Subject: 400 W servomotor with holding brake

We make 200 V class servo amplifiers and sell them to machine builders as matched sets. For small vertical slides we need an AC servomotor with a holding brake and an absolute encoder, made for us at 30,000 a year.

The motor gives 400 W at 3000 r/min: 1.3 N m continuously, 3.8 N m for acceleration, and speeds up to 6000 r/min. Our amplifier supplies 2.9 A continuously and 8.1 A peak. The winding should need 102 V between lines at 3000 r/min and full torque. With its supply off, the brake holds 1.3 N m at standstill. It opens on 24 V DC, plus or minus 10 %, wired either way round. The encoder reads 262,144 positions a turn over RS-485 at 2.5 Mbit/s from our 5 V. It keeps count of whole turns on a 3.6 V cell in the amplifier.

The face is fixed by our customers' machines: 60 mm square, pilot 50 h7 and 3 mm high, and four M5 cap screws on a 70 mm circle, put in from the motor side. The shaft is 14 h6, plain, and ends 30 mm from the face. It takes 245 N sideways at its end together with 98 N along it, with 20,000 hours of bearing life at 3000 r/min.

Motors stand side by side at 66 mm pitch. Each may reach 155 mm behind the face and 48 mm above the shaft's axis, covers on the sockets included. The mass limit is 2.1 kg. Cables leave from one side only, and no plug may fit wrongly. We will make the plugs to suit your sockets.

It works at 0 to 40 °C and is stored at -15 to 70 °C. The winding must stay within class B, 130 °C. We need IP65 with the plugs on, except where the shaft comes out, which the machine shields. Motors may lie in a store for months, so shaft and sockets must arrive protected.

## Design

## What the slide asks of the shaft

400 W at 3000 r/min is 400 / 314 = 1.27 N m, so the 1.3 N m rating sets the heat and 3.8 N m sets the magnets and current. The side load acts 35.3 mm ahead of the front bearing's centre. The brake must hold with no supply, and the length limit of 155 mm has to cover motor, brake and encoder.

## Brake between the bearings, encoder at the tail

From the face back come the flange (to 9 mm), stator (to 70.5), brake (to 114.5) and encoder (to 138).

The brake could sit behind the rear bearing. The code disc would then hang some 48 mm beyond its support and show every bend of the shaft. With the brake inside the span, the disc is 12.9 mm from the rear bearing's centre, and the bearings stand 103.4 mm apart.

Each corner of the body is recessed from 19.5 mm off the middle, to let the M5 heads in. The metal on either side of a recess takes one M3 tie screw and one cover screw. Four tie screws, 110 mm long, clamp flange, frame and brake housing together. Separate screws at each joint would need threads in both ends of the frame as well.

## 3.8 N m inside a 60 mm square

The rotor is 33 mm across its magnets and 42 mm long. Rated torque needs a shear of 1.3 / (2π × 0.0165² × 0.042) = 18 kPa at its surface, and peak torque 53 kPa. Ferrite magnets have about a third of the flux of neodymium. They would need a stack near 126 mm, and with 96 mm for everything else the motor would be 222 mm long. So there are twelve N45SH segments in two rows of six.

Six poles work with nine single-tooth coils. Eight poles and twelve teeth would also fit, with a thinner yoke, but with 24 coil ends to solder instead of 18 and 200 Hz in the iron instead of 150. The two magnet rows are turned 10° apart, half of the 20° cogging period. That costs 3 % of the torque.

The stator sheets are hinged at the rim. The stack opens out for winding, then rolls shut and is welded at one seam. Each coil has 71 turns of 0.5 mm wire. I estimate 1.34 N m at 2.7 A and 3.8 N m at 8.1 A. A ring board joins the coils in star, and epoxy round the coil ends carries heat to the frame.

## A core shrunk into a 2 mm wall

The core measures 56.07 to 56.16 mm and goes into a 56 H6 bore. At the tightest, with the core taken as rigid, the wall sees a mean of 0.16 / 56 × 69,000 = 197 MPa, and about 28 MPa more at -15 °C. A die-cast frame would yield at about 160 MPa, so the frame is extruded 6061-T6, at 240. Its 2 mm places stretch more than the thick metal at the screws, so they see more than the mean, and their stress has still to be worked out. If they yield, the core's 0.09 mm tolerance must be narrowed to bring the tightest fit down. With the frame at 100 °C the loosest fit has no sure grip left, so a 2 mm dowel also keys the core.

## A brake that needs no polarity

A permanent-magnet brake is compact, but its coil must cancel the magnet and so works one way round only. Springs with a plain electromagnet accept either polarity.

Six springs of 29 N press the armature on a lined disc, and the disc on a fixed plate. With two faces at a mean radius of 19.3 mm, the brake holds 2 × 0.3 × 174 × 0.0193 = 2.0 N m at a friction of 0.3. It still holds 1.3 N m at 0.194. Three ground spacers set the 0.2 mm gap. The coil takes 24² / 73 = 7.9 W. Hot and on 21.6 V it should pull about 270 N, an estimate still to be tested.

## One count in 262,144

At the 12 mm track radius one count is 0.29 µm. A magnetic ring read alone would struggle to divide a turn so finely, so a chrome-on-glass disc is read optically. Left loose on its seat, the disc could sit 0.1 mm off centre, an error of about 350 counts. It is therefore centred to 0.003 mm on the turning shaft before its glue is cured, which leaves about ten counts once a turn. A small ring magnet serves only to count turns.

The detector can neither drive the RS-485 line nor count turns while the 5 V is off. The board therefore also carries a line driver, a counter chip and two magnetic latches, which sit a quarter turn apart beside the ring magnet. Its moment of 0.18 A m² gives them about 2 × 10⁻⁷ × 0.18 / 0.009³ = 0.05 T, and a few thousandths switch them. When the 5 V goes, a supply switch puts counter and latches on the cell. I estimate 3 µA for the latches, 1 for the sleeping counter and 2 for the switch: 6 µA, or 53 mAh a year.

## Shaft and bearings

The output is direct, with no reducer. The C45 shaft is bent most at its 15 mm journal in the front bearing: 245 N on a 35.3 mm arm gives 26 MPa there, and peak torque adds 6 MPa of shear. Even trebled for notches, the bending is 78 MPa, against some 250 MPa that C45 bears while turning.

The front 6202 carries 245 × 138.7 / 103.4 = 329 N. At a rating of 7.65 kN that is about 70,000 h at 3000 r/min. The rear 6001 locates the shaft and takes 84 N across, plus 98 N of thrust and 60 N from the wave washer. Its equivalent load is 0.56 × 84 + 1.62 × 158 = 303 N, which at a rating of 5.1 kN gives some 26,000 h. The front ring floats, so the shaft can grow with heat.

## Sockets, leads and seals

All three sockets stand on top and differ in size, and each has a key rib. Power goes through three cranked contacts straight to the ring board. Ribs between them give 3 - 1.2 + 2 × 2 = 5.8 mm of creepage. The earth pin stands 0.6 mm higher, so it meets the plug first, and it screws into bare metal of the frame.

The brake's leads lie in a groove of the magnet body, clear of the disc. Six encoder leads make a loop behind the board, so the cover lifts far enough to unplug them.

O-rings seal both frame joints, squeezed from 1 to 0.8 mm. Flat gaskets seal the cover and the brake socket. The tie screws run outside all of these.

## Making 30,000 a year

- Flange and brake housing are die-cast A380 with bearing seats and spigots turned, so they carry draft and cored pockets.
- Stator and rotor sheets, balance plates and the disc's core are stamped. Armature and fixed plate are blanked and then ground.
- Cover, sockets, insulators, bobbin and encoder holder are moulded in glass-filled plastic, and the caps in soft TPE.
- The shaft is turned and ground. Magnet body, spacers and code hub are turned from bar.
- The splined brake hub is sintered, with lead-ins on its teeth. The lining is hot-pressed round its core.
- Phase contacts are bent from wire, and the earth contact is headed.
- Gaskets and labels are die-cut, and slot liners are cut and folded from film.
- Brake springs are coiled from wire, and both circuit boards are etched FR4.

Bearings, magnets, wire, O-rings, screws, code disc, LED and the encoder's chips are bought.

## Order of assembly

The gauged brake slides onto the rotor's spline in the open, where it can be turned until it meshes. The rear bearing follows, then the housing. The stator passes over the rotor from the front. The front bearing is 35 mm across and the stator's bore 34, so it can only go on after that. Flange and tie screws close the motor. The encoder is built up last, under a cover held by four M3 screws, and can be reached again that way.

## Check against the brief

- **Torque and current:** to be tested. The estimates lie inside 2.9 A, but use all of the 8.1 A, so the longer stack named below must be worked out for the magnets' lowest flux.
- **102 V:** missed on paper. Back-EMF is 90 V and the hot copper adds about 13 V, before inductance. Fewer turns would cure it, but peak torque would then need more than 8.1 A. So before release the coils need fewer turns of thicker wire, on a longer stack. The same torque per ampere keeps the 90 V, and only the share of copper and inductance shrinks, so it has to be worked out whether the 17 mm and 0.3 kg left are enough.
- **6000 r/min:** to be tested. Back-EMF is 180 V there, which leaves a 200 V amplifier little to drive current. The torque left there must be worked out first, and whether the amplifier has to weaken the field.
- **Winding within 130 °C:** to be tested. I estimate 108 to 129 °C, a sum to be redone for the new winding and the stronger brake coil.
- **Brake, 1.3 N m and 24 V ± 10 %:** to be tested for friction and pull.
- **Encoder:** 18 bits by choice of disc and detector. Accuracy, data link and turn count are to be tested. The counter still needs its program, for which the amplifier's maker must give the message format. At 53 mAh a year a 1,000 mAh cell would do for over ten years, but the size of the amplifier's cell has yet to be named.
- **Shaft loads and 20,000 h:** met by calculation for strength and rolling fatigue, with 26,000 h at the rear bearing. Whether the grease lasts 20,000 h at the bearings' temperature isn't shown; if it doesn't, they need a high-temperature grease.
- **Face, pilot, bolts and shaft:** met, with a 60 mm square, a pilot 50 h7 and 3 mm high, holes for M5 screws on 70 mm, and a plain 14 h6 shaft ending at 30 mm. One M5 head passes under the encoder socket's plate with only about 0.4 mm to spare.
- **Length, height and pitch:** met as drawn, at 138 mm of 155, 43.6 mm of 48 over the brake socket's cap, and 60.2 mm over the labels for a 66 mm pitch. The length must be checked again once stack and brake have grown.
- **Mass:** about 1.8 kg by estimate before stack and brake grow, to be weighed.
- **IP65 and temperature range:** to be tested.
- **Cables and plugs:** met. All leave from the top, and each socket is keyed.
- **Protection in store:** met, with three caps and an anti-rust paper sleeve.
- **30,000 a year:** the processes suit it; not costed.

One weak spot I can't accept: the lining has little to spare for wear, so this brake holds and must not be used for stopping, yet a power cut shuts it on a moving slide, and a worn brake stays shut until the motor grinds it down and the load can fall. It can't be released without a stronger coil that opens it at a wider gap, and a wear test that sets how many such stops a motor may make before it is replaced. That the coil fits in the length and mass that the longer stack leaves is still to be shown. None of these changes is in the model yet: it still has the short stack with 71 turns a coil and the weaker brake coil with its 0.2 mm gap.

A weak spot I accept: the brake's spline lets the shaft rock by nearly a degree. Another stays open: at the tightest shrink fit, the frame will yield locally round the dowel's hole. The hole must move to metal thick enough not to yield there, or a fatigue sum over heating and cooling must show that no crack grows from it.

design.py (build123d, millimetres) builds the pieces and their assembly, and ends with product, the parts list, where each made piece names the folder of its shop programs. Its other words: bodies: what moves as one, the first standing still; joins: how the copies of a body hold; joints: a tree, each at 0 in the pose drawn; after: joints that move first; loose: taken away before the rest moves; stops: copies that meet at the end of a range; springs: their two ends; cables: drawn only; order: each copy with the way it comes from, and how far; show: about six seconds of the product at work; stands: false if it is held, hung or bolted down; mounted: what a wall, door or bench holds; part_of: the larger machine; in_place: wound, tied or threaded where it sits; carries: the load of its use; yearly: how many are made in a year; spec: the ratings, loads, sizes and flows of such a product; drives: what moves each axis; tolerances: datums, sizes and fits that matter, by piece. Part 1 of 3:

FILE: design.py
"""400 W AC servomotor in a 60 mm frame: six poles, nine teeth, spring-applied 24 V brake, absolute optical encoder."""
import functools
import math

from build123d import *


# Sizes named *_Z lie along the shaft, back from the mounting face; x and y are as seen from the rear.
# ---- Body outline
SIZE = 60
RECESS = 19.5  # where the corner recesses begin
RECESS_R = 6
EDGE_R = 0.7
DRAFT = 0.5
FRAME_Z = 9
HOUSING_Z = 70.5
COVER_Z = 114.5
END_Z = 138
LEAD_IN = 0.3
TIE_R = 31.5
TIE_ANGLE = 58.5
TIE_LENGTH = 110
M3_CLEAR = 3.4
M25_CLEAR = 2.7
M2_CLEAR = 2.4
DOWEL = (2, 4)
DOWEL_HOLE = (2.2, 2.6)  # in the brake housing

# ---- Flange: IEC 60072 style face, pilot 50 h7, four M5 bolts on 70
FLANGE_T = 7
FLANGE_R = 4
FLANGE_DRAFT = 1.5
FLANGE_BREAK = 0.3  # round the mounting face, and on both mouths of the bolt holes
PILOT_D = 50
PILOT_H = 3
BOLT_PCD = 70
BOLT_D = 5.8
SHAFT_HOLE_D = 16
SHAFT_HOLE_CHAMFER = 0.7
TIE_SINK_D = 3.6
FLANGE_POCKET = (23, 4.2, 6, 64)  # radius, width, depth and arc of the cored pockets
CORE_DRAFT = 3

# ---- Spigots and their O-rings
FRAME_BORE = 56
SPIGOT_D = 55.99
SPIGOT_H = 2.5
SPIGOT_BORE = 52.1
GROOVE_D = 54.4
GROOVE_W = 1.4
ORING = (54, 1)

# ---- Bearings: bore, outside, width, inner ring's outside
FRONT_BEARING = (15, 35, 11, 21.4)
REAR_BEARING = (12, 28, 8, 17.1)
JOURNAL_OVER = 0.01  # k5
WASHER = (29, 34.6, 0.4, 1.3)  # bore, outside, sheet, working height
WASHER_PRESS = 0.2  # drawn so far into the bearing
WASHER_Z = -1.5
FRONT_BEARING_Z = WASHER_Z + WASHER[3]
FRONT_SEAT_D = FRONT_BEARING[1]  # H6: the ring floats
REAR_SEAT_D = REAR_BEARING[1]  # H6
REAR_BEARING_Z = 104.7  # the magnet body bears here and clamps the outer ring
FLOOR_Z = REAR_BEARING_Z + 0.2
REAR_SHOULDER_Z = REAR_BEARING_Z + REAR_BEARING[2]
REAR_HOLE_D = 23

# ---- Stator
SHEET = 0.35
SHEETS = 120
STACK = SHEET * SHEETS
STACK_Z = 16.2
STATOR_D = FRAME_BORE + 0.1
STATOR_BAND = [-0.03, 0.06]
CORE_STOP = (55.2, 1.5, 20)  # bore, land and ramp of the frame's rib, which stops the core
CORE_PIN = (27.2, 55.5)  # radius of the tip and z of the dowel that keys the core
STATOR_BORE = 34
TEETH = 9
FIRST_TOOTH = 10
TOOTH_W = 6.2
TIP_BACK = 17.7  # along a tooth: back of its tip
YOKE_FACE = 24.5  # along a tooth: face of the yoke
SLOT_FLOOR = 24.8
SLOT_MOUTH = 2.2
RIM_NOTCH = (2.1, 1.1)  # width, depth: for the weld seams and the dowel
HINGE = (27.3, 1.6, 0.6)  # radius, length and width of the slot that leaves a bridge at the rim
SLIT = 0.02  # sheared without scrap
SEAM_ANGLE = 270
SEAM_NOTCH_W = 1.4  # too narrow for the dowel
LINER = 0.2  # film, folded at a radius of one thickness
LINER_PLAY = 0.02
LINER_LIP = 6  # across a tooth: where the film ends behind the tip
LINER_FLAP = 18.8  # radius at which the flap between two coils ends
LINER_PROUD = 0.5  # beyond each end of the stack
LINER_LENGTH = STACK + 2 * LINER_PROUD
INSULATOR_D = 54
INSULATOR_FLAT = 26.3  # along a tooth: the gate's stub stands on this flat, inside the rim
INSULATOR_GAP = 0.4  # between neighbours
SADDLE = 0.8  # insulator over the tooth's end
CHEEK_H = 5.9
CHEEK_INNER_H = 4.8
CHEEK_T = 0.9
CHEEK_INNER_W = 9.6
CHEEK_OUTER_W = 10
TERMINAL = (0.8, 7)  # pin: diameter, length
TERMINAL_BARB = (0.04, 0.4, 1.2)  # how far it stands out, its length, and its place over the foot
TERMINALS = ((25.3, -5), (25.3, -1.9))  # along and across a tooth: start and finish of its coil
TERMINAL_BLOCK = (1, 3.8)  # from the pins to its edge, and its height
TERMINAL_Z = 0.9  # from the stack's end to the pins' feet
TURNS = 71  # in eight layers; 2.1 ohm a phase; with hot magnets 1.34 N m at 2.7 A and 3.8 N m at 8.1 A
COIL_WIRE = 0.5
COIL_ROOM = LINER_PLAY + LINER + 0.05  # from the iron, and from the middle of the slot
COIL_END = (2.9, 4.6, 21.3)  # height at the tooth's tip, full height, and where along the tooth that begins
WRAP = (1.9, 1.6)  # the wire's turns on a terminal pin: diameter, height
RESIN_SKIN = (0.4, 2.1)  # over the front cheeks, and over the connection board
RING_BOARD = (35.2, 54.6, 1.2)  # bore, outside, thickness
RING_BOARD_Z = STACK_Z + STACK + CHEEK_H
COIL_HOLE_D = 1
PHASE_LAND = (1.8, 3.6, 23.6)  # width, length, y

# ---- Rotor
POLES = 6
ROTOR_D = 33
CORE_D = 27
CORE_BORE = 17
RIB = (1, 0.6)  # width and height of the ribs that place the magnets
MAGNET_EDGE = 1.2
MAGNET_ARC = 55
MAGNET_LENGTH = STACK / 2
SKEW = 10  # between the two rows: half a cogging period
STACKING_HOLES = (11, 2, SKEW / 2)  # radius, diameter, angle: in line through both rows once the rear one is turned over
BOND = 0.03
WRAP_T = 0.1
BALANCE = (32, 1.5)  # diameter, thickness
BALANCE_BORE = 17.2
BALANCE_HOLES = (12.3, 2.5, 12)  # radius, diameter, count

# ---- Brake
BRAKE_D = 52
BRAKE_BORE = 15.5
BODY_L = 24
POLE_Z = REAR_BEARING_Z - BODY_L
COIL_GROOVE = (26.8, 41.2, 19.5)  # inside, outside, depth
BODY_RELIEF = (23, 1)  # clears the bearing's inner ring
BRAKE_GAP = 0.2  # within 0.04: spacers and armature are ground, and the lining is faced on its core
ARMATURE_D = 51.4
ARMATURE_T = 3.8
LINING = (35.2, 42, 4.4)  # bore, outside, over both faces: 1.3 N m at a friction of 0.19, 2 N m at 0.3
DISC = (39.6, 1.5)  # steel core: diameter, thickness
DISC_NOTCH_D = 3  # they key the lining
PLATE_D = 51.6
PLATE_BORE = 30.5
PLATE_T = 2.8
ARMATURE_Z = POLE_Z - BRAKE_GAP - ARMATURE_T
SPACER_Z = ARMATURE_Z - LINING[2]
DISC_Z = SPACER_Z + (LINING[2] - DISC[1]) / 2
PLATE_Z = SPACER_Z - PLATE_T
SPACER = (2.6, 4, POLE_Z - SPACER_Z)  # bore, outside, length
GUIDE_W = SPACER[1] + 0.14
SPACER_R = 23.6
PLATE_SCREW = 16
PLATE_TAP = 6
SPRINGS = 6
SPRING_R = 23.3  # in the outer pole, which has iron to spare
SPRING = (0.7, 3.6, 10, 13.6)  # wire, outside, active coils, free length: 29 N each
SPRING_POCKET = (3.8, 10.5)
SPRING_FITTED = SPRING_POCKET[1] + BRAKE_GAP
BRAKE_LEAD_ANGLE = 76
SPACER_ANGLE = BRAKE_LEAD_ANGLE - 60
LEAD_GROOVE = (12, 23.4)  # width, and radius of its floor: the leads lie in it while the housing goes on
LEAD_NOTCH = (4, 4, 3.8)  # width, depth, and how far it lies off the groove's middle
MOUNT_R = 18.5
MOUNT_ANGLES = (70, 190, 315)  # uneven: the brake fits one way only
MOUNT_SCREW = 14
BOBBIN = (27, 40.9, 19.1, 0.8)  # bore, flanges, length, wall
BOBBIN_LEAN = 0.18  # draft of its bore
BOBBIN_ROOT_R = 0.5  # in the winding space; the bore's ends have one wall more
BOBBIN_TAB = (LEAD_NOTCH[0] - 0.6, 22.6)  # width and reach: it lies under the leads in their notch, and carries the gate's stub
BOBBIN_Z = POLE_Z + 0.2
BRAKE_COIL_D = 40.7
SPLINES = 12
SPLINE = (26, 29, 3.4)  # root, tip, tooth width
SPLINE_R = 0.4
SPLINE_PLAY = 0.1
SPLINE_LEAD = (0.9, 0.15)  # ramp on both ends of the hub's teeth, and the land that the punches leave
HUB_L = 12.5
HUB_ROOM = 0.6  # to the armature, which comes nearer as the lining wears
HUB_Z = ARMATURE_Z - HUB_ROOM - HUB_L
HUB_BORE = 14.5  # passes over the rear bearing's shoulder
KEY = (5, 12)  # DIN 6885 A 5 x 5 x 12
KEYSEAT_DEPTH = 3
KEYWAY_TOP = HUB_BORE / 2 + 2.3
KEY_Z = HUB_Z + HUB_L / 2
FLOOR_POCKET = (34, 50, 5.5)  # inside, outside and depth of the ring that is cored out of the housing's floor
FLOOR_BOSS_D = 6.4

# ---- Encoder
REGISTER = (43.3, 47, 2)  # bore, outside, height
TAIL_D = 8
TAIL_END_Z = 120
TAIL_TAP = 7.5
CODE_HUB_D = 16
CODE_HUB_BORE_Z = TAIL_END_Z + 0.5
CODE_DISC = (12, 30, 1)
CODE_DISC_Z = 121.6  # 0.6 from the detector's mask
CODE_DISC_ROOM = 0.1  # round its seat: the disc is pushed true to 0.003 under a microscope, on the turning shaft, before its glue is cured
TURN_MAGNET = (8, 12, 3)
TURN_MAGNET_Z = 123.5
CODE_HUB_END_Z = TURN_MAGNET_Z + TURN_MAGNET[2]
CODE_SCREW = 12
TRACK_R = 12
OPTIC_ANGLE = 280
HOLDER = (18, REGISTER[0] - 0.05, 2)  # bore, rim (turned true to the pegs), base
POST_D = 6
POST_ANGLES = (10, 130, 245)  # uneven: holder and board fit one way only
POST_TAP = 5.5
PEG = (1.5, 2, 3)  # diameter, height and pillar of the two pegs that place the board
PEG_R = 19.8
PEG_ANGLES = (335, 165)
PEG_HOLE = (1.55, 2.2)  # a hole for the first peg, and the length of the slot for the second
BOARD = (14, 44, 1.6)
BOARD_Z = 125
BOARD_SCREW = 16
LED = (4.6, 4)
LED_WELL_D = 7
LED_PAD_R = 19
LED_PAD_ANGLES = (OPTIC_ANGLE - 4, OPTIC_ANGLE + 4)
LED_HOLE_D = 0.7
DETECTOR = (5, 7, 1.4)
MASK = (4, 5, 0.4)
LINE_DRIVER = (4.9, 6, 1.75)  # this and the next three are chips on the board's rear, over their leads
TURN_COUNTER = (5, 5, 0.9)
CELL_SWITCH = (3, 6.4, 1.1)
TURN_SENSOR = (2.4, 2.9, 1.1)
LINE_DRIVER_AT = (-15.5, -4.5)
TURN_COUNTER_AT = (-13.5, 4.5)
CELL_SWITCH_AT = (11, -8)
TURN_SENSOR_R = 8.7  # beside the turn magnet
TURN_SENSOR_ANGLES = (150, 240)  # a quarter turn apart, to tell the way it turns
HEADER = (10.75, 4.05, 4.25)  # JST GH, six ways, side entry
HEADER_AT = (7, 15)
HEADER_PITCH = 1.25
PLUG = (8.75, 5.7, 3)
PLUG_GRIP = 0.04

# ---- Encoder cover
GASKET_T = 1
GASKET_SEATED = 0.8
COVER_HALF = 29.6
COVER_LOBE = 12.6  # half width of its flats
COVER_NOTCH = 22.6
COVER_CORNER = 29.8  # diagonal flats
COVER_NOTCH_R = 3
COVER_WALL = 2.2
COVER_ROOT_R = COVER_WALL / 2  # inside, between the sides and the end wall
COVER_ROOM_R = 1.4  # inside, between the sides
COVER_L = END_Z - COVER_Z
EAR_T = 4
TAB = (4.8, 7.9)  # roofs over the tie screws' heads: from, to
COVER_SCREW = 10
COVER_ANGLE = 90 - TIE_ANGLE
COVER_TAP = 7.5
COVER_WINDOW = (12, 13)

# ---- Sockets: x, height of the seat, z
POWER_AT = (-6, SIZE / 2, 61)
POWER_PAD = (27, 18, 3.5)
POWER_INSERTS = (20.6, 12)
POWER_SHROUD = (15.8, 8, 5.6)
POWER_MOAT = (1.5, 0.5)  # width and depth of the groove round the shroud
POWER_PITCH = 3
PHASE_PINS = [2 + POWER_PITCH * k for k in (1, 0, -1)]  # U, V, W
EARTH_PIN = -5
BARRIER = (0.8, 2)  # ribs between the contacts, for 5.8 of creepage: width, height
FRAME_WINDOW = (POWER_AT[0] + PHASE_PINS[1], 63.3, 9.9, 9)  # x, z, width, length
COLLAR_H = 2.5  # the socket's collar stands so far into that window
COLLAR_CELL = (2.2, 7)  # one for each phase
COLLAR_EYE = (3.6, 1.3)  # right across the collar: the stator's resin runs through it and locks the socket on
CONTACT = (1.2, 4.5, 1.5)  # wire, height over the socket's floor, bend radius
CRANK_Z = 0.5
EARTH = (3.5, 1.5, 3.5, 0.6)  # hexagon, its height, length of the M2.5 foot, and how much sooner it meets the plug
EARTH_RELIEF = (2.8, 0.8)  # in the frame, for the thread's run-out: diameter, depth
BRAKE_PAD = (19.6, 17)
BRAKE_PAD_Y = 31.1
BRAKE_AT = (9.4, BRAKE_PAD_Y + GASKET_SEATED, 81.5)
BRAKE_BASE_H = 3.4
BRAKE_EAR_H = 1.8
BRAKE_FOOT_D = 4.6
BRAKE_PITCH = 3.2
PLUG_SCREW_HOLE = 2.2
BRAKE_HOLES = (14.6, 11.6)
BRAKE_SHROUD = (8.6, 7.6, 5.2)
BRAKE_WINDOW = (82, 7.4, 9)  # z, width, length
BRAKE_BUSH = (1, 5)  # wall and length of the collar that lines it
ENCODER_AT = (10.4, 29.3, 127.4)
ENCODER_PLATE = (26.4, 21, 2.5)
ENCODER_STEPS = ((24, 18.4, 0.6), (22, 16.4, 0.6))
ENCODER_SHROUD = (18.6, 12.6, 4.2)
ENCODER_WELL = (7.8, 0.6)  # width of the contacts' well, and how far it stands over the shroud's ends
ENCODER_INSERTS = (13.2, 7.2)
ENCODER_PITCH = 2.2
WINDOW_R = 2.2
SOCKET_WALL = 1.5
SHROUD_WALL = 1.1
SHROUD_R = 1.6
SHROUD_KEY = (1.2, 1)  # a rib on one wall, so that the plug fits one way only: width, depth
SOCKET_DRAFT = 1
INSERT = (3, 3)
POWER_PIN = (1.2, 1.6, 4.5, 2.3)  # pin, body, pin length, body length
SIGNAL_PIN = (0.6, 1, 3.6, 4.5)
CAP_WALL = 1.1
CAP_GRIP = 0.2
CAP_EDGE_R = 2
POWER_PIP = (7, 3.5, 2.1)  # half length, half width, height
BRAKE_PIP = (3.9, 3.4, 1.8)
ENCODER_PIP = (5, 4.5, 1.2)

# ---- Shaft: 14 h6, 30 from the face
SHAFT_D = 14
SHAFT_OUT = 30
SHAFT_CHAMFER = 0.5
CENTRE_HOLE = (2, 4.25, 5)  # DIN 332 A 2 x 4.25, and its depth
COLLAR_D = 20
KNURL_D = CORE_BORE + 0.05
HUB_SEAT_D = HUB_BORE + 0.02
REAR_ABUTMENT_D = 14  # the shoulder is flat this far out, as a 6001 bearing asks
SHAFT_STEPS = (  # diameter, and where it ends
    (SHAFT_D, -PILOT_H),
    (FRONT_BEARING[0] + JOURNAL_OVER, FRONT_BEARING_Z + FRONT_BEARING[2]),
    (COLLAR_D, STACK_Z - BALANCE[1]),
    (KNURL_D, STACK_Z + STACK + BALANCE[1] + 1),
    (CORE_BORE - 0.2, HUB_Z),
    (HUB_SEAT_D, HUB_Z + HUB_L + 1),
    (HUB_BORE - 0.1, REAR_BEARING_Z),
    (REAR_BEARING[0] + JOURNAL_OVER, REAR_SHOULDER_Z - 0.5),
    (TAIL_D - 0.005, TAIL_END_Z),
)

# ---- Labels and packing
LABEL = (28, 25, 0.1)
LABEL_Z = (28.3, 24.3)  # approval label, rating plate
PAPER_D = 15.4
PAPER_TIP = (23, 42)  # width of the pinched end, and how far it stands from the face
BAND = (1.7, -13.5)  # cord, place

MOTOR = Location(Plane((0, 0, SIZE / 2), x_dir=(-1, 0, 0), z_dir=(0, 1, 0)))
UP = (Align.CENTER, Align.CENTER, Align.MIN)
DOWN = (Align.CENTER, Align.CENTER, Align.MAX)


def polar(radius, angle):
    return radius * math.cos(math.radians(angle)), radius * math.sin(math.radians(angle))


def circle_of(radius, count, first):
    return [polar(radius, first + 360 * k / count) for k in range(count)]


def turn(point, angle):
    cos, sin = polar(1, angle)
    return point[0] * cos - point[1] * sin, point[0] * sin + point[1] * cos


def slope(length, angle=DRAFT):
    return length * math.tan(math.radians(angle))


def at(z, angle=0, x=0, y=0):
    """A place along the shaft."""
    return MOTOR * Pos(x, y, z) * Rot(0, 0, angle)


def on_top(place, x=0, y=0, z=0):
    """A place on a socket, whose own z points up and whose y points to the flange."""
    return MOTOR * Pos(*place) * Rot(-90, 0, 0) * Pos(x, y, z)


def diagonal(size, hand=1):
    return [(way * size[0] / 2, way * hand * size[1] / 2) for way in (1, -1)]


BOLTS = circle_of(BOLT_PCD / 2, 4, 45)
TIES = circle_of(TIE_R, 4, TIE_ANGLE)
COVER_SCREWS = circle_of(TIE_R, 4, COVER_ANGLE)
SPACERS = circle_of(SPACER_R, 3, SPACER_ANGLE)
MOUNTS = [polar(MOUNT_R, angle) for angle in MOUNT_ANGLES]
SPRING_SEATS = circle_of(SPRING_R, SPRINGS, SPACER_ANGLE + 180 / SPRINGS)
POSTS = [polar(MOUNT_R, angle) for angle in POST_ANGLES]
PEGS = [polar(PEG_R, angle) for angle in PEG_ANGLES]
DOWEL_AT = COVER_SCREWS[0]
TOOTH_ANGLES = [FIRST_TOOTH + 360 * k / TEETH for k in range(TEETH)]
SLOT_ANGLES = [angle + 180 / TEETH for angle in TOOTH_ANGLES]
HINGE_ANGLES = [angle for angle in SLOT_ANGLES if angle != SEAM_ANGLE]
RIM_NOTCHES = [(angle, RIM_NOTCH[0]) for angle in TOOTH_ANGLES] + [(SEAM_ANGLE, SEAM_NOTCH_W)]
COIL_ENDS = [turn(place, angle) for angle in TOOTH_ANGLES for place in TERMINALS]
EARTH_X = POWER_AT[0] + EARTH_PIN
COLLAR_AT = (FRAME_WINDOW[0] - POWER_AT[0], POWER_AT[2] - FRAME_WINDOW[1])
BRAKE_PINS = [BRAKE_PITCH * k for k in (0.5, -0.5)]
SIGNAL_PINS = [(ENCODER_PITCH * i, ENCODER_PITCH * j) for j in (-1, 0, 1) for i in (-1, 0, 1)]
BRAKE_SCREWS = diagonal(BRAKE_HOLES, -1)
SOCKET_TAPS = (BRAKE_PAD_Y - TIES[0][1], 3.2)  # into the tie screw's hole, which lies outside the seals; blind over the bore
ENCODER_DECK = ENCODER_PLATE[2] + sum(step[2] for step in ENCODER_STEPS)
ENCODER_ENDS = ENCODER_DECK + ENCODER_SHROUD[2] - ENCODER_WELL[1]


def turned(points):
    """Half a section, as (radius, z), ready to revolve about z."""
    with BuildSketch(Plane.XZ) as section:
        Polygon(*points, align=None)
    return section.sketch


def ring(bore, outside, length):
    with BuildPart() as part:
        with BuildSketch():
            Circle(outside / 2)
            Circle(bore / 2, mode=Mode.SUBTRACT)
        extrude(amount=length)
    return part.part


def body_outline(z=0):
    """The square with four corner recesses, which clear the mounting bolts."""
    with BuildSketch(Plane.XY.offset(z)) as outline:
        Rectangle(SIZE, SIZE)
        with GridLocations(2 * RECESS + SIZE, 2 * RECESS + SIZE, 2, 2):
            RectangleRounded(SIZE, SIZE, RECESS_R, mode=Mode.SUBTRACT)
        fillet([v for v in outline.vertices() if max(abs(v.X), abs(v.Y)) > SIZE / 2 - 0.01], EDGE_R)
    return outline.sketch


def spigot_section(z, way):
    """A spigot that stands on the face at z, with its O-ring groove at the root."""
    tip, land = z + way * SPIGOT_H, z + way * GROOVE_W
    return turned([(SPIGOT_BORE / 2, z), (GROOVE_D / 2, z), (GROOVE_D / 2, land), (SPIGOT_D / 2, land), (SPIGOT_D / 2, tip - way * LEAD_IN),
                   (SPIGOT_D / 2 - LEAD_IN, tip), (SPIGOT_BORE / 2 + LEAD_IN, tip), (SPIGOT_BORE / 2, tip - way * LEAD_IN)])


def pocket_ring(z, pocket, count, first):
    radius, width, _, arc = pocket
    with BuildSketch(Plane.XY.offset(z)) as pockets:
        for k in range(count):
            SlotArc(Edge.make_circle(radius, start_angle=first + 360 * k / count - arc / 2, end_angle=first + 360 * k / count + arc / 2), width)
    return pockets.sketch


# ================================================================ Housing
def make_flange():
    with BuildPart() as flange:
        with BuildSketch(Plane.XY.offset(FLANGE_T)):
            RectangleRounded(SIZE, SIZE, FLANGE_R)
        extrude(amount=-FLANGE_T, taper=FLANGE_DRAFT)
        chamfer(flange.edges().group_by(Axis.Z)[0], FLANGE_BREAK)
        extrude(body_outline(FLANGE_T), FRAME_Z - FLANGE_T)
        Cylinder(PILOT_D / 2, PILOT_H, align=DOWN)
        chamfer(flange.edges().sort_by(Axis.Z)[0], LEAD_IN)
        revolve(spigot_section(FRAME_Z, 1), Axis.Z)
        hole, seat = SHAFT_HOLE_D / 2, FRONT_SEAT_D / 2
        revolve(turned([(0, -PILOT_H), (hole + SHAFT_HOLE_CHAMFER, -PILOT_H), (hole, SHAFT_HOLE_CHAMFER - PILOT_H), (hole, WASHER_Z), (seat, WASHER_Z),
                        (seat, FRAME_Z - LEAD_IN), (seat + LEAD_IN, FRAME_Z), (0, FRAME_Z)]), Axis.Z, mode=Mode.SUBTRACT)
        extrude(pocket_ring(FRAME_Z, FLANGE_POCKET, 4, 45), FLANGE_POCKET[2], dir=(0, 0, -1), taper=CORE_DRAFT, mode=Mode.SUBTRACT)
        with BuildSketch():
            with Locations(BOLTS):
                Circle(BOLT_D / 2)
            with Locations(TIES):
                Circle(3 / 2)  # tapped M3 right through
        extrude(amount=FRAME_Z, mode=Mode.SUBTRACT)
        chamfer(flange.edges().filter_by(GeomType.CIRCLE).filter_by(lambda edge: math.isclose(edge.radius, BOLT_D / 2)), FLANGE_BREAK)
        with Locations(TIES):
            Cone(TIE_SINK_D / 2, 0, TIE_SINK_D / 2, align=UP, mode=Mode.SUBTRACT)
    return flange.part


def frame_bore():
    """Radius and z along the frame's bore, from the rear end's lead-in over the core's stop to the front end's."""
    length, bore, stop, shoulder = HOUSING_Z - FRAME_Z, FRAME_BORE / 2, CORE_STOP[0] / 2, STACK_Z - FRAME_Z
    land = shoulder - CORE_STOP[1]
    return [(bore + LEAD_IN, length), (bore, length - LEAD_IN), (bore, shoulder), (stop, shoulder), (stop, land), (bore, land - slope(bore - stop, 90 - CORE_STOP[2])),
            (bore, LEAD_IN), (bore + LEAD_IN, 0)]


def make_stator_frame():
    length = HOUSING_Z - FRAME_Z
    window_x, window_z, window_w, window_l = FRAME_WINDOW
    with BuildPart() as frame:
        extrude(body_outline(), length)
        revolve(turned([(0, 0), (0, length), *frame_bore()]), Axis.Z, mode=Mode.SUBTRACT)
        with BuildSketch():
            with Locations(TIES):
                Circle(M3_CLEAR / 2)
        extrude(amount=length, mode=Mode.SUBTRACT)
        with Locations((*DOWEL_AT, length)):
            Cylinder(DOWEL[0] / 2, DOWEL[1] / 2, align=DOWN, mode=Mode.SUBTRACT)
        top = Plane((0, SIZE / 2, -FRAME_Z), x_dir=(1, 0, 0), z_dir=(0, -1, 0))
        with BuildSketch(top):
            with Locations((window_x, window_z)):  # takes the power socket's collar
                RectangleRounded(window_w, window_l, WINDOW_R)
            with Locations((0, CORE_PIN[1])):
                Circle(DOWEL[0] / 2)
            with Locations((EARTH_X, POWER_AT[2])):
                Circle(2.5 / 2)  # tapped M2.5 right through, and kept free of paint with the earth contact's seat
        extrude(amount=SIZE / 8, mode=Mode.SUBTRACT)
        with Locations(top.location * Pos(EARTH_X, POWER_AT[2])):
            Cylinder(EARTH_RELIEF[0] / 2, EARTH_RELIEF[1], align=UP, mode=Mode.SUBTRACT)
    return frame.part


def brake_pad_blank():
    """The socket's pad as the die leaves it, before its top and front are milled."""
    x, _, z = BRAKE_AT
    with BuildPart() as pad:
        with BuildSketch():
            with Locations((x, SIZE / 2 - 1)):
                Rectangle(BRAKE_PAD[0], BRAKE_PAD_Y + 0.4 - SIZE / 2 + 1, align=(Align.CENTER, Align.MIN))
        extrude(amount=z + BRAKE_PAD[1] / 2 - HOUSING_Z, taper=DRAFT)
    return pad.part


def floor_pocket(z):
    """A ring round the bearing's boss, which leaves a boss at each screw."""
    with BuildSketch(Plane.XY.offset(z)) as pocket:
        Circle(FLOOR_POCKET[1] / 2)
        Circle(FLOOR_POCKET[0] / 2, mode=Mode.SUBTRACT)
        with Locations(MOUNTS + POSTS):
            Circle(FLOOR_BOSS_D / 2, mode=Mode.SUBTRACT)
        fillet([v for v in pocket.vertices() if min(abs(math.hypot(v.X - x, v.Y - y) - FLOOR_BOSS_D / 2) for x, y in MOUNTS + POSTS) < 0.01
                and abs(math.hypot(v.X, v.Y) - FLOOR_POCKET[0] / 2) < 0.01], 1.5)
    return pocket.sketch


def make_brake_housing():
    length, floor, shoulder = COVER_Z - HOUSING_Z, FLOOR_Z - HOUSING_Z, REAR_SHOULDER_Z - HOUSING_Z
    pad_x, pad_z = BRAKE_AT[0], BRAKE_AT[2] - HOUSING_Z
    pad = brake_pad_blank()
    with BuildPart() as housing:
        extrude(body_outline(), length, taper=DRAFT)
        add(pad)
        with Locations((pad_x, BRAKE_PAD_Y, 0)):
            Box(SIZE, SIZE, length, align=(Align.CENTER, Align.MIN, Align.MIN), mode=Mode.SUBTRACT)
        with Locations((pad_x, SIZE / 2, 0)):
            Box(SIZE, SIZE, pad_z - BRAKE_PAD[1] / 2, align=(Align.CENTER, Align.MIN, Align.MIN), mode=Mode.SUBTRACT)
        revolve(spigot_section(0, -1), Axis.Z)
        inner, outer, top = REGISTER[0] / 2, REGISTER[1] / 2, length + REGISTER[2]
        revolve(turned([(inner, length), (outer, length), (outer, top - LEAD_IN), (outer - LEAD_IN, top), (inner + LEAD_IN, top), (inner, top - LEAD_IN)]), Axis.Z)
        seat = REAR_SEAT_D / 2
        revolve(turned([(0, 0), (SPIGOT_BORE / 2, 0), (SPIGOT_BORE / 2, floor), (seat + LEAD_IN, floor), (seat, floor + LEAD_IN), (seat, shoulder),
                        (REAR_HOLE_D / 2, shoulder), (REAR_HOLE_D / 2, length), (0, length)]), Axis.Z, mode=Mode.SUBTRACT)
        extrude(floor_pocket(floor), FLOOR_POCKET[2], dir=(0, 0, 1), taper=CORE_DRAFT, mode=Mode.SUBTRACT)
        with Locations(DOWEL_AT):
            Cylinder(DOWEL_HOLE[0] / 2, DOWEL_HOLE[1], align=UP, mode=Mode.SUBTRACT)
        rear = Plane.XY.offset(length)
        with BuildSketch(rear):
            with Locations(TIES + MOUNTS):
                Circle(M3_CLEAR / 2)
        extrude(amount=-length, mode=Mode.SUBTRACT)
        for places, thread, depth in ((COVER_SCREWS, 3, COVER_TAP), (POSTS, 2.5, POST_TAP)):
            with BuildSketch(rear):
                with Locations(places):
                    Circle(thread / 2)
            extrude(amount=-depth, mode=Mode.SUBTRACT)
        pad_top = Plane((pad_x, BRAKE_PAD_Y, 0), x_dir=(1, 0, 0), z_dir=(0, -1, 0))
        with BuildSketch(pad_top):  # way for the brake's leads
            with Locations((0, BRAKE_WINDOW[0] - HOUSING_Z)):
                RectangleRounded(*BRAKE_WINDOW[1:], WINDOW_R)
        extrude(amount=SIZE / 6, mode=Mode.SUBTRACT)
        for (x, y), depth in zip(BRAKE_SCREWS, SOCKET_TAPS):  # tapped M2
            with BuildSketch(pad_top):
                with Locations((x, pad_z - y)):
                    Circle(2 / 2)
            extrude(amount=depth, mode=Mode.SUBTRACT)
    return housing.part


def cover_outline(inset=0, z=0, edge=EDGE_R):
    """A cross with a small lobe in each corner; the notches between take the screws."""
    half, lobe, notch = COVER_HALF - inset, COVER_LOBE - inset, COVER_NOTCH - inset
    corner = (COVER_CORNER - inset) * math.sqrt(2) - notch
    eighth = [(half, lobe), (notch, lobe), (notch, corner)]
    quarter = eighth + [(y, x) for x, y in reversed(eighth)]
    points = [(x * c - y * s, x * s + y * c) for c, s in ((1, 0), (0, 1), (-1, 0), (0, -1)) for x, y in quarter]
    with BuildSketch(Plane.XY.offset(z)) as outline:
        Polygon(*points, align=None)
        fillet([v for v in outline.vertices() if abs(math.hypot(v.X, v.Y) - math.hypot(notch, lobe)) < 0.01], COVER_NOTCH_R + inset)
        fillet([v for v in outline.vertices() if min(abs(math.hypot(v.X, v.Y) - math.hypot(*p)) for p in (eighth[0], eighth[2])) < 0.001], edge)
    return outline.sketch


def cover_room():
    with BuildPart() as room:
        extrude(cover_outline(COVER_WALL, edge=COVER_ROOM_R), COVER_L - COVER_WALL, dir=(0, 0, 1))
        draft(room.faces().sort_by(Axis.Z)[1:-1], Plane.XY, DRAFT)
        fillet(room.edges().group_by(Axis.Z)[-1], COVER_ROOT_R)
    return room.part


def tie_pockets():
    """Room for the tie screws' heads, open to the side."""
    with BuildPart() as pockets:
        with BuildSketch():
            with PolarLocations(0, 4):
                with Locations((COVER_LOBE - 0.2, COVER_NOTCH - 0.2)):
                    RectangleRounded(SIZE / 4, SIZE / 4, COVER_NOTCH_R, align=Align.MIN)
        extrude(amount=TAB[0], taper=CORE_DRAFT)
    return pockets.part


def cover_window():
    with BuildPart() as window:
        with BuildSketch(Plane((ENCODER_AT[0], ENCODER_AT[1], ENCODER_AT[2] - COVER_Z), x_dir=(1, 0, 0), z_dir=(0, -1, 0))):
            RectangleRounded(*COVER_WINDOW, 1.2)
        extrude(amount=SIZE / 5, taper=SOCKET_DRAFT)
    return window.part


def corner_lug(angle, mirrored):
    """The part of the body's outline that one notch of the cover leaves bare."""
    with BuildSketch() as lug:
        with Locations((COVER_LOBE - 2, COVER_NOTCH - 2)):
            Rectangle(RECESS - COVER_LOBE + 1.6, COVER_HALF - COVER_NOTCH + 1.95, align=Align.MIN)
        fillet(lug.vertices().group_by(Axis.Y)[-1].sort_by(Axis.X)[-1], EDGE_R)
        if mirrored:
            mirror(about=Plane.YZ, mode=Mode.REPLACE)
    return lug.sketch.rotate(Axis.Z, angle)


def make_encoder_cover():
    room, pockets, window = cover_room(), tie_pockets(), cover_window()
    with BuildPart() as cover:
        loft([cover_outline(), cover_outline(slope(COVER_L), COVER_L)], ruled=True)
        for angle in (0, 90, 180, 270):
            extrude(corner_lug(angle, True), EAR_T, dir=(0, 0, 1), taper=DRAFT)
            extrude(corner_lug(angle, False), TAB[1] if angle else COVER_L, dir=(0, 0, 1), taper=DRAFT)  # one roof runs on under the socket
        add(pockets, mode=Mode.SUBTRACT)
        add(room, mode=Mode.SUBTRACT)
        extrude(cover_outline(-0.1), GASKET_SEATED, mode=Mode.SUBTRACT)  # the ears seat on the housing and set the gasket's squeeze
        with BuildSketch(Plane.XY.offset(EAR_T)):
            with Locations(COVER_SCREWS):
                Circle(M3_CLEAR / 2)
        extrude(amount=-EAR_T, taper=DRAFT, mode=Mode.SUBTRACT)
        with Locations((ENCODER_AT[0], ENCODER_AT[1], ENCODER_AT[2] - COVER_Z - ENCODER_PLATE[1] / 2 - 0.1)):  # flat seat of the socket
            Box(ENCODER_PLATE[0] + 0.2, SIZE, COVER_L, align=(Align.CENTER, Align.MIN, Align.MIN), mode=Mode.SUBTRACT)
        add(window, mode=Mode.SUBTRACT)
    return cover.part


def make_cover_gasket():
    with BuildPart() as gasket:
        extrude(cover_outline(), GASKET_T)
        Cylinder(REGISTER[1] / 2 + 0.05, GASKET_T, align=UP, mode=Mode.SUBTRACT)
    return gasket.part


def make_label():
    with BuildPart() as label:
        with BuildSketch():
            RectangleRounded(*LABEL[:2], 1.2)
        extrude(amount=LABEL[2])
    return label.part


# ================================================================ Stator
def beside(along, across):
    """A point given along and across a tooth, seen from the slot next to it, which lies on the x axis."""
    cos, sin = polar(1, 180 / TEETH)
    return along * cos + across * sin, along * sin - across * cos


def slot_side(inset=0):
    """The corners of one side of a slot: root of the tip, root of the tooth, end of the floor."""
    cos, sin = polar(1, 180 / TEETH)
    flank, yoke = TOOTH_W / 2 + inset, YOKE_FACE - inset
    return [beside(TIP_BACK + inset, flank), beside(yoke, flank), beside(yoke, (SLOT_FLOOR - inset - yoke * cos) / sin)]


def both_sides(side):
    return [(x, -y) for x, y in side] + side[::-1]


def slot_outline():
    cos, sin = polar(1, 180 / TEETH)
    return both_sides([(STATOR_BORE / 2 - 1, SLOT_MOUTH / 2), beside(TIP_BACK, (TIP_BACK * sin - SLOT_MOUTH / 2) / cos), *slot_side()])


def liner_line(inset):
    """Half a slot: lip, flank, yoke, floor, and the flap along the slot's middle."""
    return [beside(TIP_BACK + inset, LINER_LIP), *slot_side(inset), (SLOT_FLOOR - inset, inset), (LINER_FLAP, inset)]


def make_stator_lamination():
    """Nine teeth, hinged on thin bridges at the rim: the stack is opened out straight, wound, rolled shut and welded at its one seam."""
    radius, length, width = HINGE
    with BuildPart() as lamination:
        with BuildSketch():
            Circle(STATOR_D / 2)
            Circle(STATOR_BORE / 2, mode=Mode.SUBTRACT)
            with PolarLocations(0, TEETH, SLOT_ANGLES[0]):
                Polygon(*slot_outline(), align=None, mode=Mode.SUBTRACT)
                Rectangle(radius, SLIT, align=(Align.MIN, Align.CENTER), mode=Mode.SUBTRACT)
            with Locations([Pos(*polar(radius, angle)) * Rot(0, 0, angle + 90) for angle in HINGE_ANGLES]):
                SlotOverall(length, width, mode=Mode.SUBTRACT)
            for angle, across in RIM_NOTCHES:
                with PolarLocations(STATOR_D / 2, 1, angle):
                    RectangleRounded(2 * RIM_NOTCH[1], across, 0.2, mode=Mode.SUBTRACT)
        extrude(amount=SHEET)
    return lamination.part


def make_slot_liner():
    """One for each side of a coil; its flap is folded over the finished coil and parts the phases."""
    outer, inner = liner_line(LINER_PLAY), liner_line(LINER_PLAY + LINER)
    with BuildPart() as liner:
        with BuildSketch():
            with BuildLine():
                FilletPolyline(*outer, radius=2 * LINER)
                FilletPolyline(*inner, radius=LINER)
                Line(outer[0], inner[0])
                Line(outer[-1], inner[-1])
            make_face()
        extrude(amount=LINER_LENGTH / 2, both=True)
    return liner.part


@functools.cache
def make_end_insulator():
    """Covers one end of one tooth, which lies along x; the liners stand beside it and place it, and its cheeks lie flush over their ends."""
    (along, start), (_, finish), (edge, block_h) = *TERMINALS, TERMINAL_BLOCK
    back = CHEEK_T / 2 - LINER_PLAY - LINER
    with BuildPart() as insulator:
        with BuildSketch():
            Circle(INSULATOR_D / 2)
            Circle(STATOR_BORE / 2, mode=Mode.SUBTRACT)
            Polygon((0, 0), polar(SIZE, -180 / TEETH), polar(SIZE, 180 / TEETH), align=None, mode=Mode.INTERSECT)
            Rectangle(2 * INSULATOR_FLAT, SIZE, mode=Mode.INTERSECT)
            with PolarLocations(0, 2, -180 / TEETH, 360 / TEETH, endpoint=True):
                Polygon(*slot_outline(), align=None, mode=Mode.SUBTRACT)
                Rectangle(SIZE, INSULATOR_GAP, mode=Mode.SUBTRACT)
        extrude(amount=SADDLE)
        for radius, width, height in ((TIP_BACK - back, CHEEK_INNER_W, CHEEK_INNER_H), (YOKE_FACE + back, CHEEK_OUTER_W, CHEEK_H)):  # cheeks
            with BuildSketch(Plane.XY.offset(SADDLE)):
                with Locations((radius, 0)):
                    Rectangle(CHEEK_T, width)
            extrude(amount=height - SADDLE, taper=DRAFT)
        with BuildSketch(Plane.XY.offset(SADDLE)):
            with Locations((along - edge, start - edge)):
                Rectangle(2 * edge, finish - start + 2 * edge, align=Align.MIN)
        extrude(amount=block_h - SADDLE, taper=DRAFT)
        with BuildSketch(Plane.XY.offset(block_h)):  # the wire passes the cheek to its pins
            with Locations(*TERMINALS):
                Rectangle(2 * WRAP[0], WRAP[0] + 0.2)
        extrude(amount=CHEEK_H, mode=Mode.SUBTRACT)
        with Locations([(*place, TERMINAL_Z) for place in TERMINALS]):
            Cylinder(TERMINAL[0] / 2, CHEEK_H, align=UP, mode=Mode.SUBTRACT)
    return insulator.part


@functools.cache
def make_stator_coil():
    """The turns, drawn as their envelope, with both ends wrapped on their pins; z = 0 is the middle of the stack."""
    first, last, length = TIP_BACK + COIL_ROOM, YOKE_FACE - COIL_ROOM, STACK + 2 * SADDLE
    low, high, knee = COIL_END
    cos, sin = polar(1, 180 / TEETH)
    wrap_z = STACK / 2 + TERMINAL_BLOCK[1] + 0.1
    with BuildPart() as coil:
        for along, end in ((first, low), (knee, high), (last, high)):
            with BuildSketch(Plane.YZ.offset(along)):
                RectangleRounded(2 * (along * sin - COIL_ROOM) / cos, length + 2 * end, end + 0.25)
        loft(ruled=True)
        with BuildSketch(Plane.YZ.offset(first)):
            RectangleRounded(TOOTH_W + 2 * COIL_ROOM, length, 0.25)
        extrude(amount=last - first, mode=Mode.SUBTRACT)
        with PolarLocations(SLOT_FLOOR - COIL_ROOM, 2, -180 / TEETH, 360 / TEETH, endpoint=True):  # the slots' floors
            Box(TOOTH_W, SIZE / 2, 2 * STACK, align=(Align.MIN, Align.CENTER, Align.CENTER), mode=Mode.SUBTRACT)
        with Locations([(*place, wrap_z + COIL_WIRE) for place in TERMINALS]):
            Box(WRAP[0], COIL_WIRE, COIL_WIRE, align=(Align.MAX, Align.CENTER, Align.CENTER))
        with Locations([(*place, wrap_z) for place in TERMINALS]):
            Cylinder(WRAP[0] / 2, WRAP[1], align=UP)
            Cylinder(TERMINAL[0] / 2, WRAP[1], align=UP, mode=Mode.SUBTRACT)
    return coil.part


def make_terminal_pin():
    with BuildPart() as pin:
        Cylinder(TERMINAL[0] / 2, TERMINAL[1], align=UP)
        chamfer(pin.edges().sort_by(Axis.Z)[-1], TERMINAL[0] / 4)
        with Locations((0, 0, TERMINAL_BARB[2])):
            Cone(TERMINAL[0] / 2, TERMINAL[0] / 2 + TERMINAL_BARB[0], TERMINAL_BARB[1], align=UP)
    return pin.part


def encapsulation(rear):
    """Resin round the coil ends, and at the rear round the connection board and in the power socket's collar too; z = 0 is the stack's end."""
    height = CHEEK_H + RESIN_SKIN[rear] + rear * RING_BOARD[2]
    cast_in = [make_end_insulator(), make_stator_coil().moved(Pos(0, 0, -STACK / 2) * Rot(0 if rear else 180, 0, 0))]
    seat = Pos(0, 0, -STACK_Z - STACK) * Pos(*POWER_AT) * Rot(-90, 0, 0)
    socket, contact, pin, board = make_power_socket(), make_phase_contact(), make_terminal_pin(), ring(*RING_BOARD)
    with BuildPart() as resin:
        Cylinder((FRAME_BORE if rear else CORE_STOP[0]) / 2, height, align=UP)
        with BuildSketch():
            RegularPolygon(TIP_BACK - CHEEK_T / 2, TEETH, major_radius=False, rotation=SLOT_ANGLES[0])
        extrude(amount=height, mode=Mode.SUBTRACT)
        if rear:
            with BuildSketch(Plane(seat * Pos(*COLLAR_AT, POWER_PAD[2] - SOCKET_WALL - 0.2))):
                RectangleRounded(FRAME_WINDOW[2] - 1, FRAME_WINDOW[3] - 1, WINDOW_R - 0.5)
            extrude(amount=-SIZE / 8)
            add([socket.moved(seat), board.moved(Pos(0, 0, CHEEK_H))], mode=Mode.SUBTRACT)
            add([contact.moved(seat * Pos(x, 0)) for x in PHASE_PINS], mode=Mode.SUBTRACT)
            add([pin.moved(Pos(*place, TERMINAL_Z)) for place in COIL_ENDS], mode=Mode.SUBTRACT)
        else:  # clear of the front bearing and of the flange's spigot
            with Locations((0, 0, CHEEK_INNER_H + 0.1)):
                Cylinder(FRONT_BEARING[1] / 2 + 0.5, height, align=UP, mode=Mode.SUBTRACT)
            with BuildSketch(Plane.XY.offset(STACK_Z - FRAME_Z - SPIGOT_H - 0.4)):
                Circle(SIZE / 2)
                Circle(SPIGOT_BORE / 2 - 0.3, mode=Mode.SUBTRACT)
            extrude(amount=height, mode=Mode.SUBTRACT)
        Cylinder(INSULATOR_D / 2, SADDLE, align=UP, mode=Mode.SUBTRACT)  # clear of the insulators' saddles
        for piece in cast_in:
            with PolarLocations(0, TEETH, FIRST_TOOTH):
                add(piece, mode=Mode.SUBTRACT)
    return resin.solids().sort_by(SortBy.VOLUME)[-1]


def make_front_encapsulation():
    return encapsulation(False)


def make_rear_encapsulation():
    return encapsulation(True)


def make_connection_board():
    with BuildPart() as board:
        with BuildSketch():
            Circle(RING_BOARD[1] / 2)
            Circle(RING_BOARD[0] / 2, mode=Mode.SUBTRACT)
            with Locations(COIL_ENDS):
                Circle(COIL_HOLE_D / 2, mode=Mode.SUBTRACT)
        extrude(amount=RING_BOARD[2])
    return board.part


# ================================================================ Rotor
def shaft_section():
    """Radius and z along the shaft's skin, with a lead-in at the start of every seat."""
    points, start = [], -SHAFT_OUT
    for d, end in SHAFT_STEPS:
        points += [(d / 2, start), (d / 2, end)]
        start = end
    skin = [(SHAFT_D / 2 - SHAFT_CHAMFER, -SHAFT_OUT), (SHAFT_D / 2, SHAFT_CHAMFER - SHAFT_OUT)]
    for (r, z), (next_r, _) in zip(points[1::2], points[2::2] + [(0, 0)]):
        lead = abs(next_r - r) if abs(next_r - r) < 2 * LEAD_IN else LEAD_IN
        if z == REAR_BEARING_Z:
            lead = r - REAR_ABUTMENT_D / 2
        skin += [(r, z), (next_r - lead, z), (next_r, z + lead)] if next_r > r else [(r, z - lead), (r - lead, z), (next_r, z)]
    return [p for k, p in enumerate(skin) if k == 0 or math.dist(p, skin[k - 1]) > 1e-6]


def make_shaft():
    pilot, mouth, depth = CENTRE_HOLE
    centre = [(0, depth - SHAFT_OUT), (pilot / 2, depth - SHAFT_OUT - slope(pilot / 2, 31)), (pilot / 2, slope((mouth - pilot) / 2, 60) - SHAFT_OUT), (mouth / 2, -SHAFT_OUT)]
    with BuildPart() as shaft:
        revolve(turned(centre + shaft_section()), Axis.Z)
        with Locations((0, 0, TAIL_END_Z)):
            Cylinder(3 / 2, TAIL_TAP, align=DOWN, mode=Mode.SUBTRACT)  # tapped M3
            Cone(pilot / 2, mouth / 2, slope((mouth - pilot) / 2, 60), align=DOWN, mode=Mode.SUBTRACT)  # rear centre
        with BuildSketch(Plane((HUB_BORE / 2 - KEYSEAT_DEPTH, 0, KEY_Z), x_dir=(0, 0, 1), z_dir=(1, 0, 0))):
            SlotOverall(KEY[1], KEY[0])
        extrude(amount=KEY[0], mode=Mode.SUBTRACT)
    return shaft.part


def make_rotor_lamination():
    with BuildPart() as lamination:
        with BuildSketch():
            Circle(CORE_D / 2)
            with PolarLocations(CORE_D / 2, POLES, 180 / POLES):
                RectangleRounded(2 * RIB[1], RIB[0], RIB[0] / 4)
            Circle(CORE_BORE / 2, mode=Mode.SUBTRACT)
            with PolarLocations(STACKING_HOLES[0], 2, STACKING_HOLES[2]):  # for the two pins of the press tool
                Circle(STACKING_HOLES[1] / 2, mode=Mode.SUBTRACT)
        extrude(amount=SHEET)
    return lamination.part


def make_rotor_magnet():
    """A loaf: thick in the middle and thin at the edges, for a sine-shaped field."""
    seat, half = CORE_D / 2 + BOND, MAGNET_ARC / 2
    with BuildPart() as magnet:
        with BuildSketch():
            with BuildLine():
                ThreePointArc(polar(seat, -half), (seat, 0), polar(seat, half))
                Line(polar(seat, half), polar(seat + MAGNET_EDGE, half))
                ThreePointArc(polar(seat + MAGNET_EDGE, half), (ROTOR_D / 2, 0), polar(seat + MAGNET_EDGE, -half))
                Line(polar(seat + MAGNET_EDGE, -half), polar(seat, -half))
            make_face()
        extrude(amount=MAGNET_LENGTH)
    return magnet.part


def make_magnet_wrap():
    return ring(ROTOR_D, ROTOR_D + 2 * WRAP_T, STACK)


def make_balance_plate():
    radius, d, count = BALANCE_HOLES
    with BuildPart() as plate:
        with BuildSketch():
            Circle(BALANCE[0] / 2)
            Circle(BALANCE_BORE / 2, mode=Mode.SUBTRACT)
            with PolarLocations(radius, count):  # for balancing putty
                Circle(d / 2, mode=Mode.SUBTRACT)
        extrude(amount=BALANCE[1])
    return plate.part


# ================================================================ Brake
def spline_outline(play=0):
    root, tip, width = SPLINE
    with BuildSketch() as outline:
        with PolarLocations(root / 2, SPLINES):
            RectangleRounded(tip - root + 4 * play, width + 2 * play, 0.5)
        Circle(root / 2 + play)
        fillet([v for v in outline.vertices() if abs(math.hypot(v.X, v.Y) - root / 2 - play) < 0.001], SPLINE_R)
    return outline.sketch


def hub_bore_outline(stock=0):
    with BuildSketch() as outline:
        Circle(HUB_BORE / 2 - stock)
        RectangleRounded(KEYWAY_TOP, KEY[0] + 0.02, 0.25, align=(Align.MIN, Align.CENTER))
    return outline.sketch

def make_brake_hub(stock=0):
    (lead, land), root, tip, bore = SPLINE_LEAD, SPLINE[0] / 2, SPLINE[1] / 2, HUB_BORE / 2
    end = [(bore - LEAD_IN, LEAD_IN), (bore + land, LEAD_IN), (bore + land + LEAD_IN, 0), (root - land - LEAD_IN, 0), (root - land, LEAD_IN), (root + SPLINE_R, LEAD_IN),
           (tip - land, lead), (tip + 1, lead)]
    with BuildPart() as hub:
        extrude(spline_outline(), HUB_L)
        revolve(turned(end + [(r, HUB_L - z) for r, z in reversed(end)]), Axis.Z, mode=Mode.INTERSECT)
        extrude(hub_bore_outline(stock), HUB_L, mode=Mode.SUBTRACT)
    return hub.part


def disc_outline():
    with BuildSketch() as outline:
        Circle(DISC[0] / 2)
        with PolarLocations(DISC[0] / 2, SPLINES):
            Circle(DISC_NOTCH_D / 2, mode=Mode.SUBTRACT)
    return outline.sketch


def make_disc_core():
    with BuildPart() as core:
        extrude(disc_outline(), DISC[1])
        extrude(spline_outline(SPLINE_PLAY), DISC[1], mode=Mode.SUBTRACT)
    return core.part


def make_brake_lining(stock=0):
    """Moulded round the core's rim; z = 0 is the core's front face."""
    bore, outside, thickness = LINING
    with BuildPart() as lining:
        with BuildSketch(Plane.XY.offset(DISC[1] / 2)):
            Circle(outside / 2)
            Circle(bore / 2, mode=Mode.SUBTRACT)
        extrude(amount=thickness / 2 + stock, both=True)
        extrude(disc_outline(), DISC[1], mode=Mode.SUBTRACT)
    return lining.part


def make_magnet_body():
    inner, outer, depth = COIL_GROOVE[0] / 2, COIL_GROOVE[1] / 2, COIL_GROOVE[2]
    rim, bore, relief, relief_z = BRAKE_D / 2, BRAKE_BORE / 2, BODY_RELIEF[0] / 2, BODY_L - BODY_RELIEF[1]
    with BuildPart() as body:
        revolve(turned([(bore, 0), (inner, 0), (inner, depth), (outer, depth), (outer, 0), (rim, 0), (rim, BODY_L - 2 * LEAD_IN), (rim - 2 * LEAD_IN, BODY_L),
                        (relief, BODY_L), (relief, relief_z), (bore, relief_z)]), Axis.Z)
        for places, d, deep in ((SPRING_SEATS, *SPRING_POCKET), (SPACERS, 2.5, PLATE_TAP)):
            with BuildSketch():
                with Locations(places):
                    Circle(d / 2)
            extrude(amount=deep, mode=Mode.SUBTRACT)
        with BuildSketch(Plane.XY.offset(depth)):
            with Locations(MOUNTS):
                Circle(3 / 2)  # tapped M3 right through
        extrude(amount=BODY_L - depth, mode=Mode.SUBTRACT)
        with PolarLocations(0, 1, BRAKE_LEAD_ANGLE):  # the coil's leads leave by the notch, into the groove
            for start, across, width, deep in ((outer - 2, LEAD_NOTCH[2], *LEAD_NOTCH[:2]), (LEAD_GROOVE[1], 0, LEAD_GROOVE[0], BODY_L)):
                with Locations((start, across)):
                    Box(rim, width, deep, align=(Align.MIN, Align.CENTER, Align.MIN), mode=Mode.SUBTRACT)
    return body.part


def bobbin_channel():
    """The winding space; its flanks lean for draft, and its roots are rounded."""
    bore, flange, length, wall = BOBBIN
    floor, lean = bore / 2 + wall + BOBBIN_LEAN, slope((flange - bore) / 2, 2)
    with BuildSketch(Plane.XZ) as channel:
        Polygon((floor, wall + lean), (flange / 2, wall), (flange / 2, length - wall), (floor, length - wall - lean), align=None)
        fillet(channel.vertices().group_by(Axis.X)[0], BOBBIN_ROOT_R)
    return channel.sketch


def make_brake_bobbin():
    """x runs along the magnet body's notch."""
    bore, flange, length, wall = BOBBIN
    with BuildPart() as bobbin:
        with BuildSketch(Plane.XZ) as section:
            Polygon((bore / 2 + BOBBIN_LEAN, 0), (flange / 2, 0), (flange / 2, length), (bore / 2, length), align=None)
            fillet(section.vertices().sort_by(Axis.X)[:2], BOBBIN_ROOT_R + wall)
        revolve(axis=Axis.Z)
        revolve(bobbin_channel(), Axis.Z, mode=Mode.SUBTRACT)
        with BuildSketch():
            with Locations((BOBBIN_TAB[1], LEAD_NOTCH[2])):
                RectangleRounded(flange / 8, BOBBIN_TAB[0], wall / 2, align=(Align.MAX, Align.CENTER))
        extrude(amount=wall)
    return bobbin.part


def make_brake_coil():
    with BuildPart() as coil:
        revolve(bobbin_channel(), Axis.Z)
        Cylinder(BRAKE_COIL_D / 2, BOBBIN[2], align=UP, mode=Mode.INTERSECT)
    return coil.part


def make_armature():
    with BuildPart() as armature:
        with BuildSketch():
            Circle(ARMATURE_D / 2)
            Circle(BRAKE_BORE / 2, mode=Mode.SUBTRACT)
            with PolarLocations(SPACER_R + GUIDE_W / 2, 3, SPACER_ANGLE):  # slides on the spacers, which take its torque
                SlotCenterToCenter(GUIDE_W, GUIDE_W, mode=Mode.SUBTRACT)
        extrude(amount=ARMATURE_T)
    return armature.part


def make_brake_plate():
    with BuildPart() as plate:
        with BuildSketch():
            Circle(PLATE_D / 2)
            Circle(PLATE_BORE / 2, mode=Mode.SUBTRACT)
            with Locations(SPACERS):
                Circle(M25_CLEAR / 2, mode=Mode.SUBTRACT)
        extrude(amount=PLATE_T)
    return plate.part


def make_brake_spacer():
    return ring(*SPACER)


def make_brake_spring():
    return ring(SPRING[1] - 2 * SPRING[0], SPRING[1], SPRING_FITTED)


# ================================================================ Encoder
def code_hub_section():
    """Outside from the nose back, then inside forward; z = 0 bears on the rear bearing's inner ring."""
    disc, magnet, end, floor = (z - REAR_SHOULDER_Z for z in (CODE_DISC_Z, TURN_MAGNET_Z, CODE_HUB_END_Z, CODE_HUB_BORE_Z))
    disc_seat, magnet_seat = CODE_DISC[0] / 2 - CODE_DISC_ROOM, TURN_MAGNET[0] / 2 - 0.1
    outside = [(CODE_HUB_D / 2, 0), (CODE_HUB_D / 2, disc), (disc_seat, disc), (disc_seat, magnet - LEAD_IN), (disc_seat - LEAD_IN, magnet),
               (magnet_seat, magnet), (magnet_seat, end - LEAD_IN), (magnet_seat - LEAD_IN, end)]
    inside = [(M3_CLEAR / 2, end), (M3_CLEAR / 2, floor), (TAIL_D / 2, floor), (TAIL_D / 2, LEAD_IN), (TAIL_D / 2 + LEAD_IN, 0)]
    return outside, inside


def make_code_hub():
    outside, inside = code_hub_section()
    with BuildPart() as hub:
        revolve(turned(outside + inside), Axis.Z)
    return hub.part


def make_code_disc():
    return ring(*CODE_DISC)


def make_turn_magnet():
    return ring(*TURN_MAGNET)


def make_encoder_holder(stock=0):
    bore, outside, base = HOLDER
    height = BOARD_Z - COVER_Z
    with BuildPart() as holder:
        with BuildSketch():
            Circle(outside / 2 + stock)
            Circle(bore / 2, mode=Mode.SUBTRACT)
            with Locations([Rot(0, 0, angle) * Pos(MOUNT_R + POST_D / 2, 0) for angle in MOUNT_ANGLES]):  # clear of the brake's screws
                SlotCenterToCenter(POST_D, POST_D + 0.4, mode=Mode.SUBTRACT)
        extrude(amount=base)
        with BuildSketch():
            with Locations(POSTS):
                Circle(POST_D / 2)
            with Locations(PEGS):
                Circle(PEG[2] / 2)
        extrude(amount=height, taper=DRAFT)
        with Locations([(*place, height) for place in PEGS]):
            Cylinder(PEG[0] / 2, PEG[1], align=UP)
        chamfer(holder.edges().group_by(Axis.Z)[-1], LEAD_IN)
        with BuildSketch():
            with Locations(POSTS):
                Circle(M25_CLEAR / 2 + slope(height))
        extrude(amount=height, taper=DRAFT, mode=Mode.SUBTRACT)
        with BuildSketch():
            with PolarLocations(TRACK_R, 1, OPTIC_ANGLE):
                Circle(LED_WELL_D / 2)
        extrude(amount=base + LED[1] - 1, taper=SOCKET_DRAFT)
        with BuildSketch(Plane.XY.offset(base)):  # the LED's well, with a gap for its leads
            with PolarLocations(TRACK_R, 1, OPTIC_ANGLE):
                Circle(LED[0] / 2 + 0.05)
                Rectangle(LED_WELL_D, 2.6, align=(Align.MIN, Align.CENTER))
        extrude(amount=LED[1], mode=Mode.SUBTRACT)
    return holder.part


def make_encoder_board():
    with BuildPart() as board:
        with BuildSketch():
            Circle(BOARD[1] / 2)
            Circle(BOARD[0] / 2, mode=Mode.SUBTRACT)
            with Locations(POSTS):
                Circle(M25_CLEAR / 2, mode=Mode.SUBTRACT)
            with Locations([polar(LED_PAD_R, angle) for angle in LED_PAD_ANGLES]):
                Circle(LED_HOLE_D / 2, mode=Mode.SUBTRACT)
            with Locations(PEGS[0]):
                Circle(PEG_HOLE[0] / 2, mode=Mode.SUBTRACT)
            with Locations(PEGS[1]):
                SlotOverall(PEG_HOLE[1], PEG_HOLE[0], rotation=sum(PEG_ANGLES) / 2 - 90, mode=Mode.SUBTRACT)
        extrude(amount=BOARD[2])
    return board.part


def make_encoder_led():
    with BuildPart() as led:
        Cylinder(LED[0] / 2, LED[1], align=UP)
        fillet(led.edges().sort_by(Axis.Z)[-1], 1.2)
    return led.part


def make_encoder_detector():
    with BuildPart() as detector:
        Box(*DETECTOR, align=DOWN)
        with Locations((0, 0, -DETECTOR[2])):
            Box(*MASK, align=DOWN)
    return detector.part


def make_chip(size):
    with BuildPart() as chip:
        Box(*size, align=UP)
    return chip.part


def make_board_header():
    with BuildPart() as header:
        Box(*HEADER, align=UP)
        with Locations((0, 1 - HEADER[1] / 2, HEADER[2] / 2)):
            Box(*PLUG, align=(Align.CENTER, Align.MIN, Align.CENTER), mode=Mode.SUBTRACT)
    return header.part
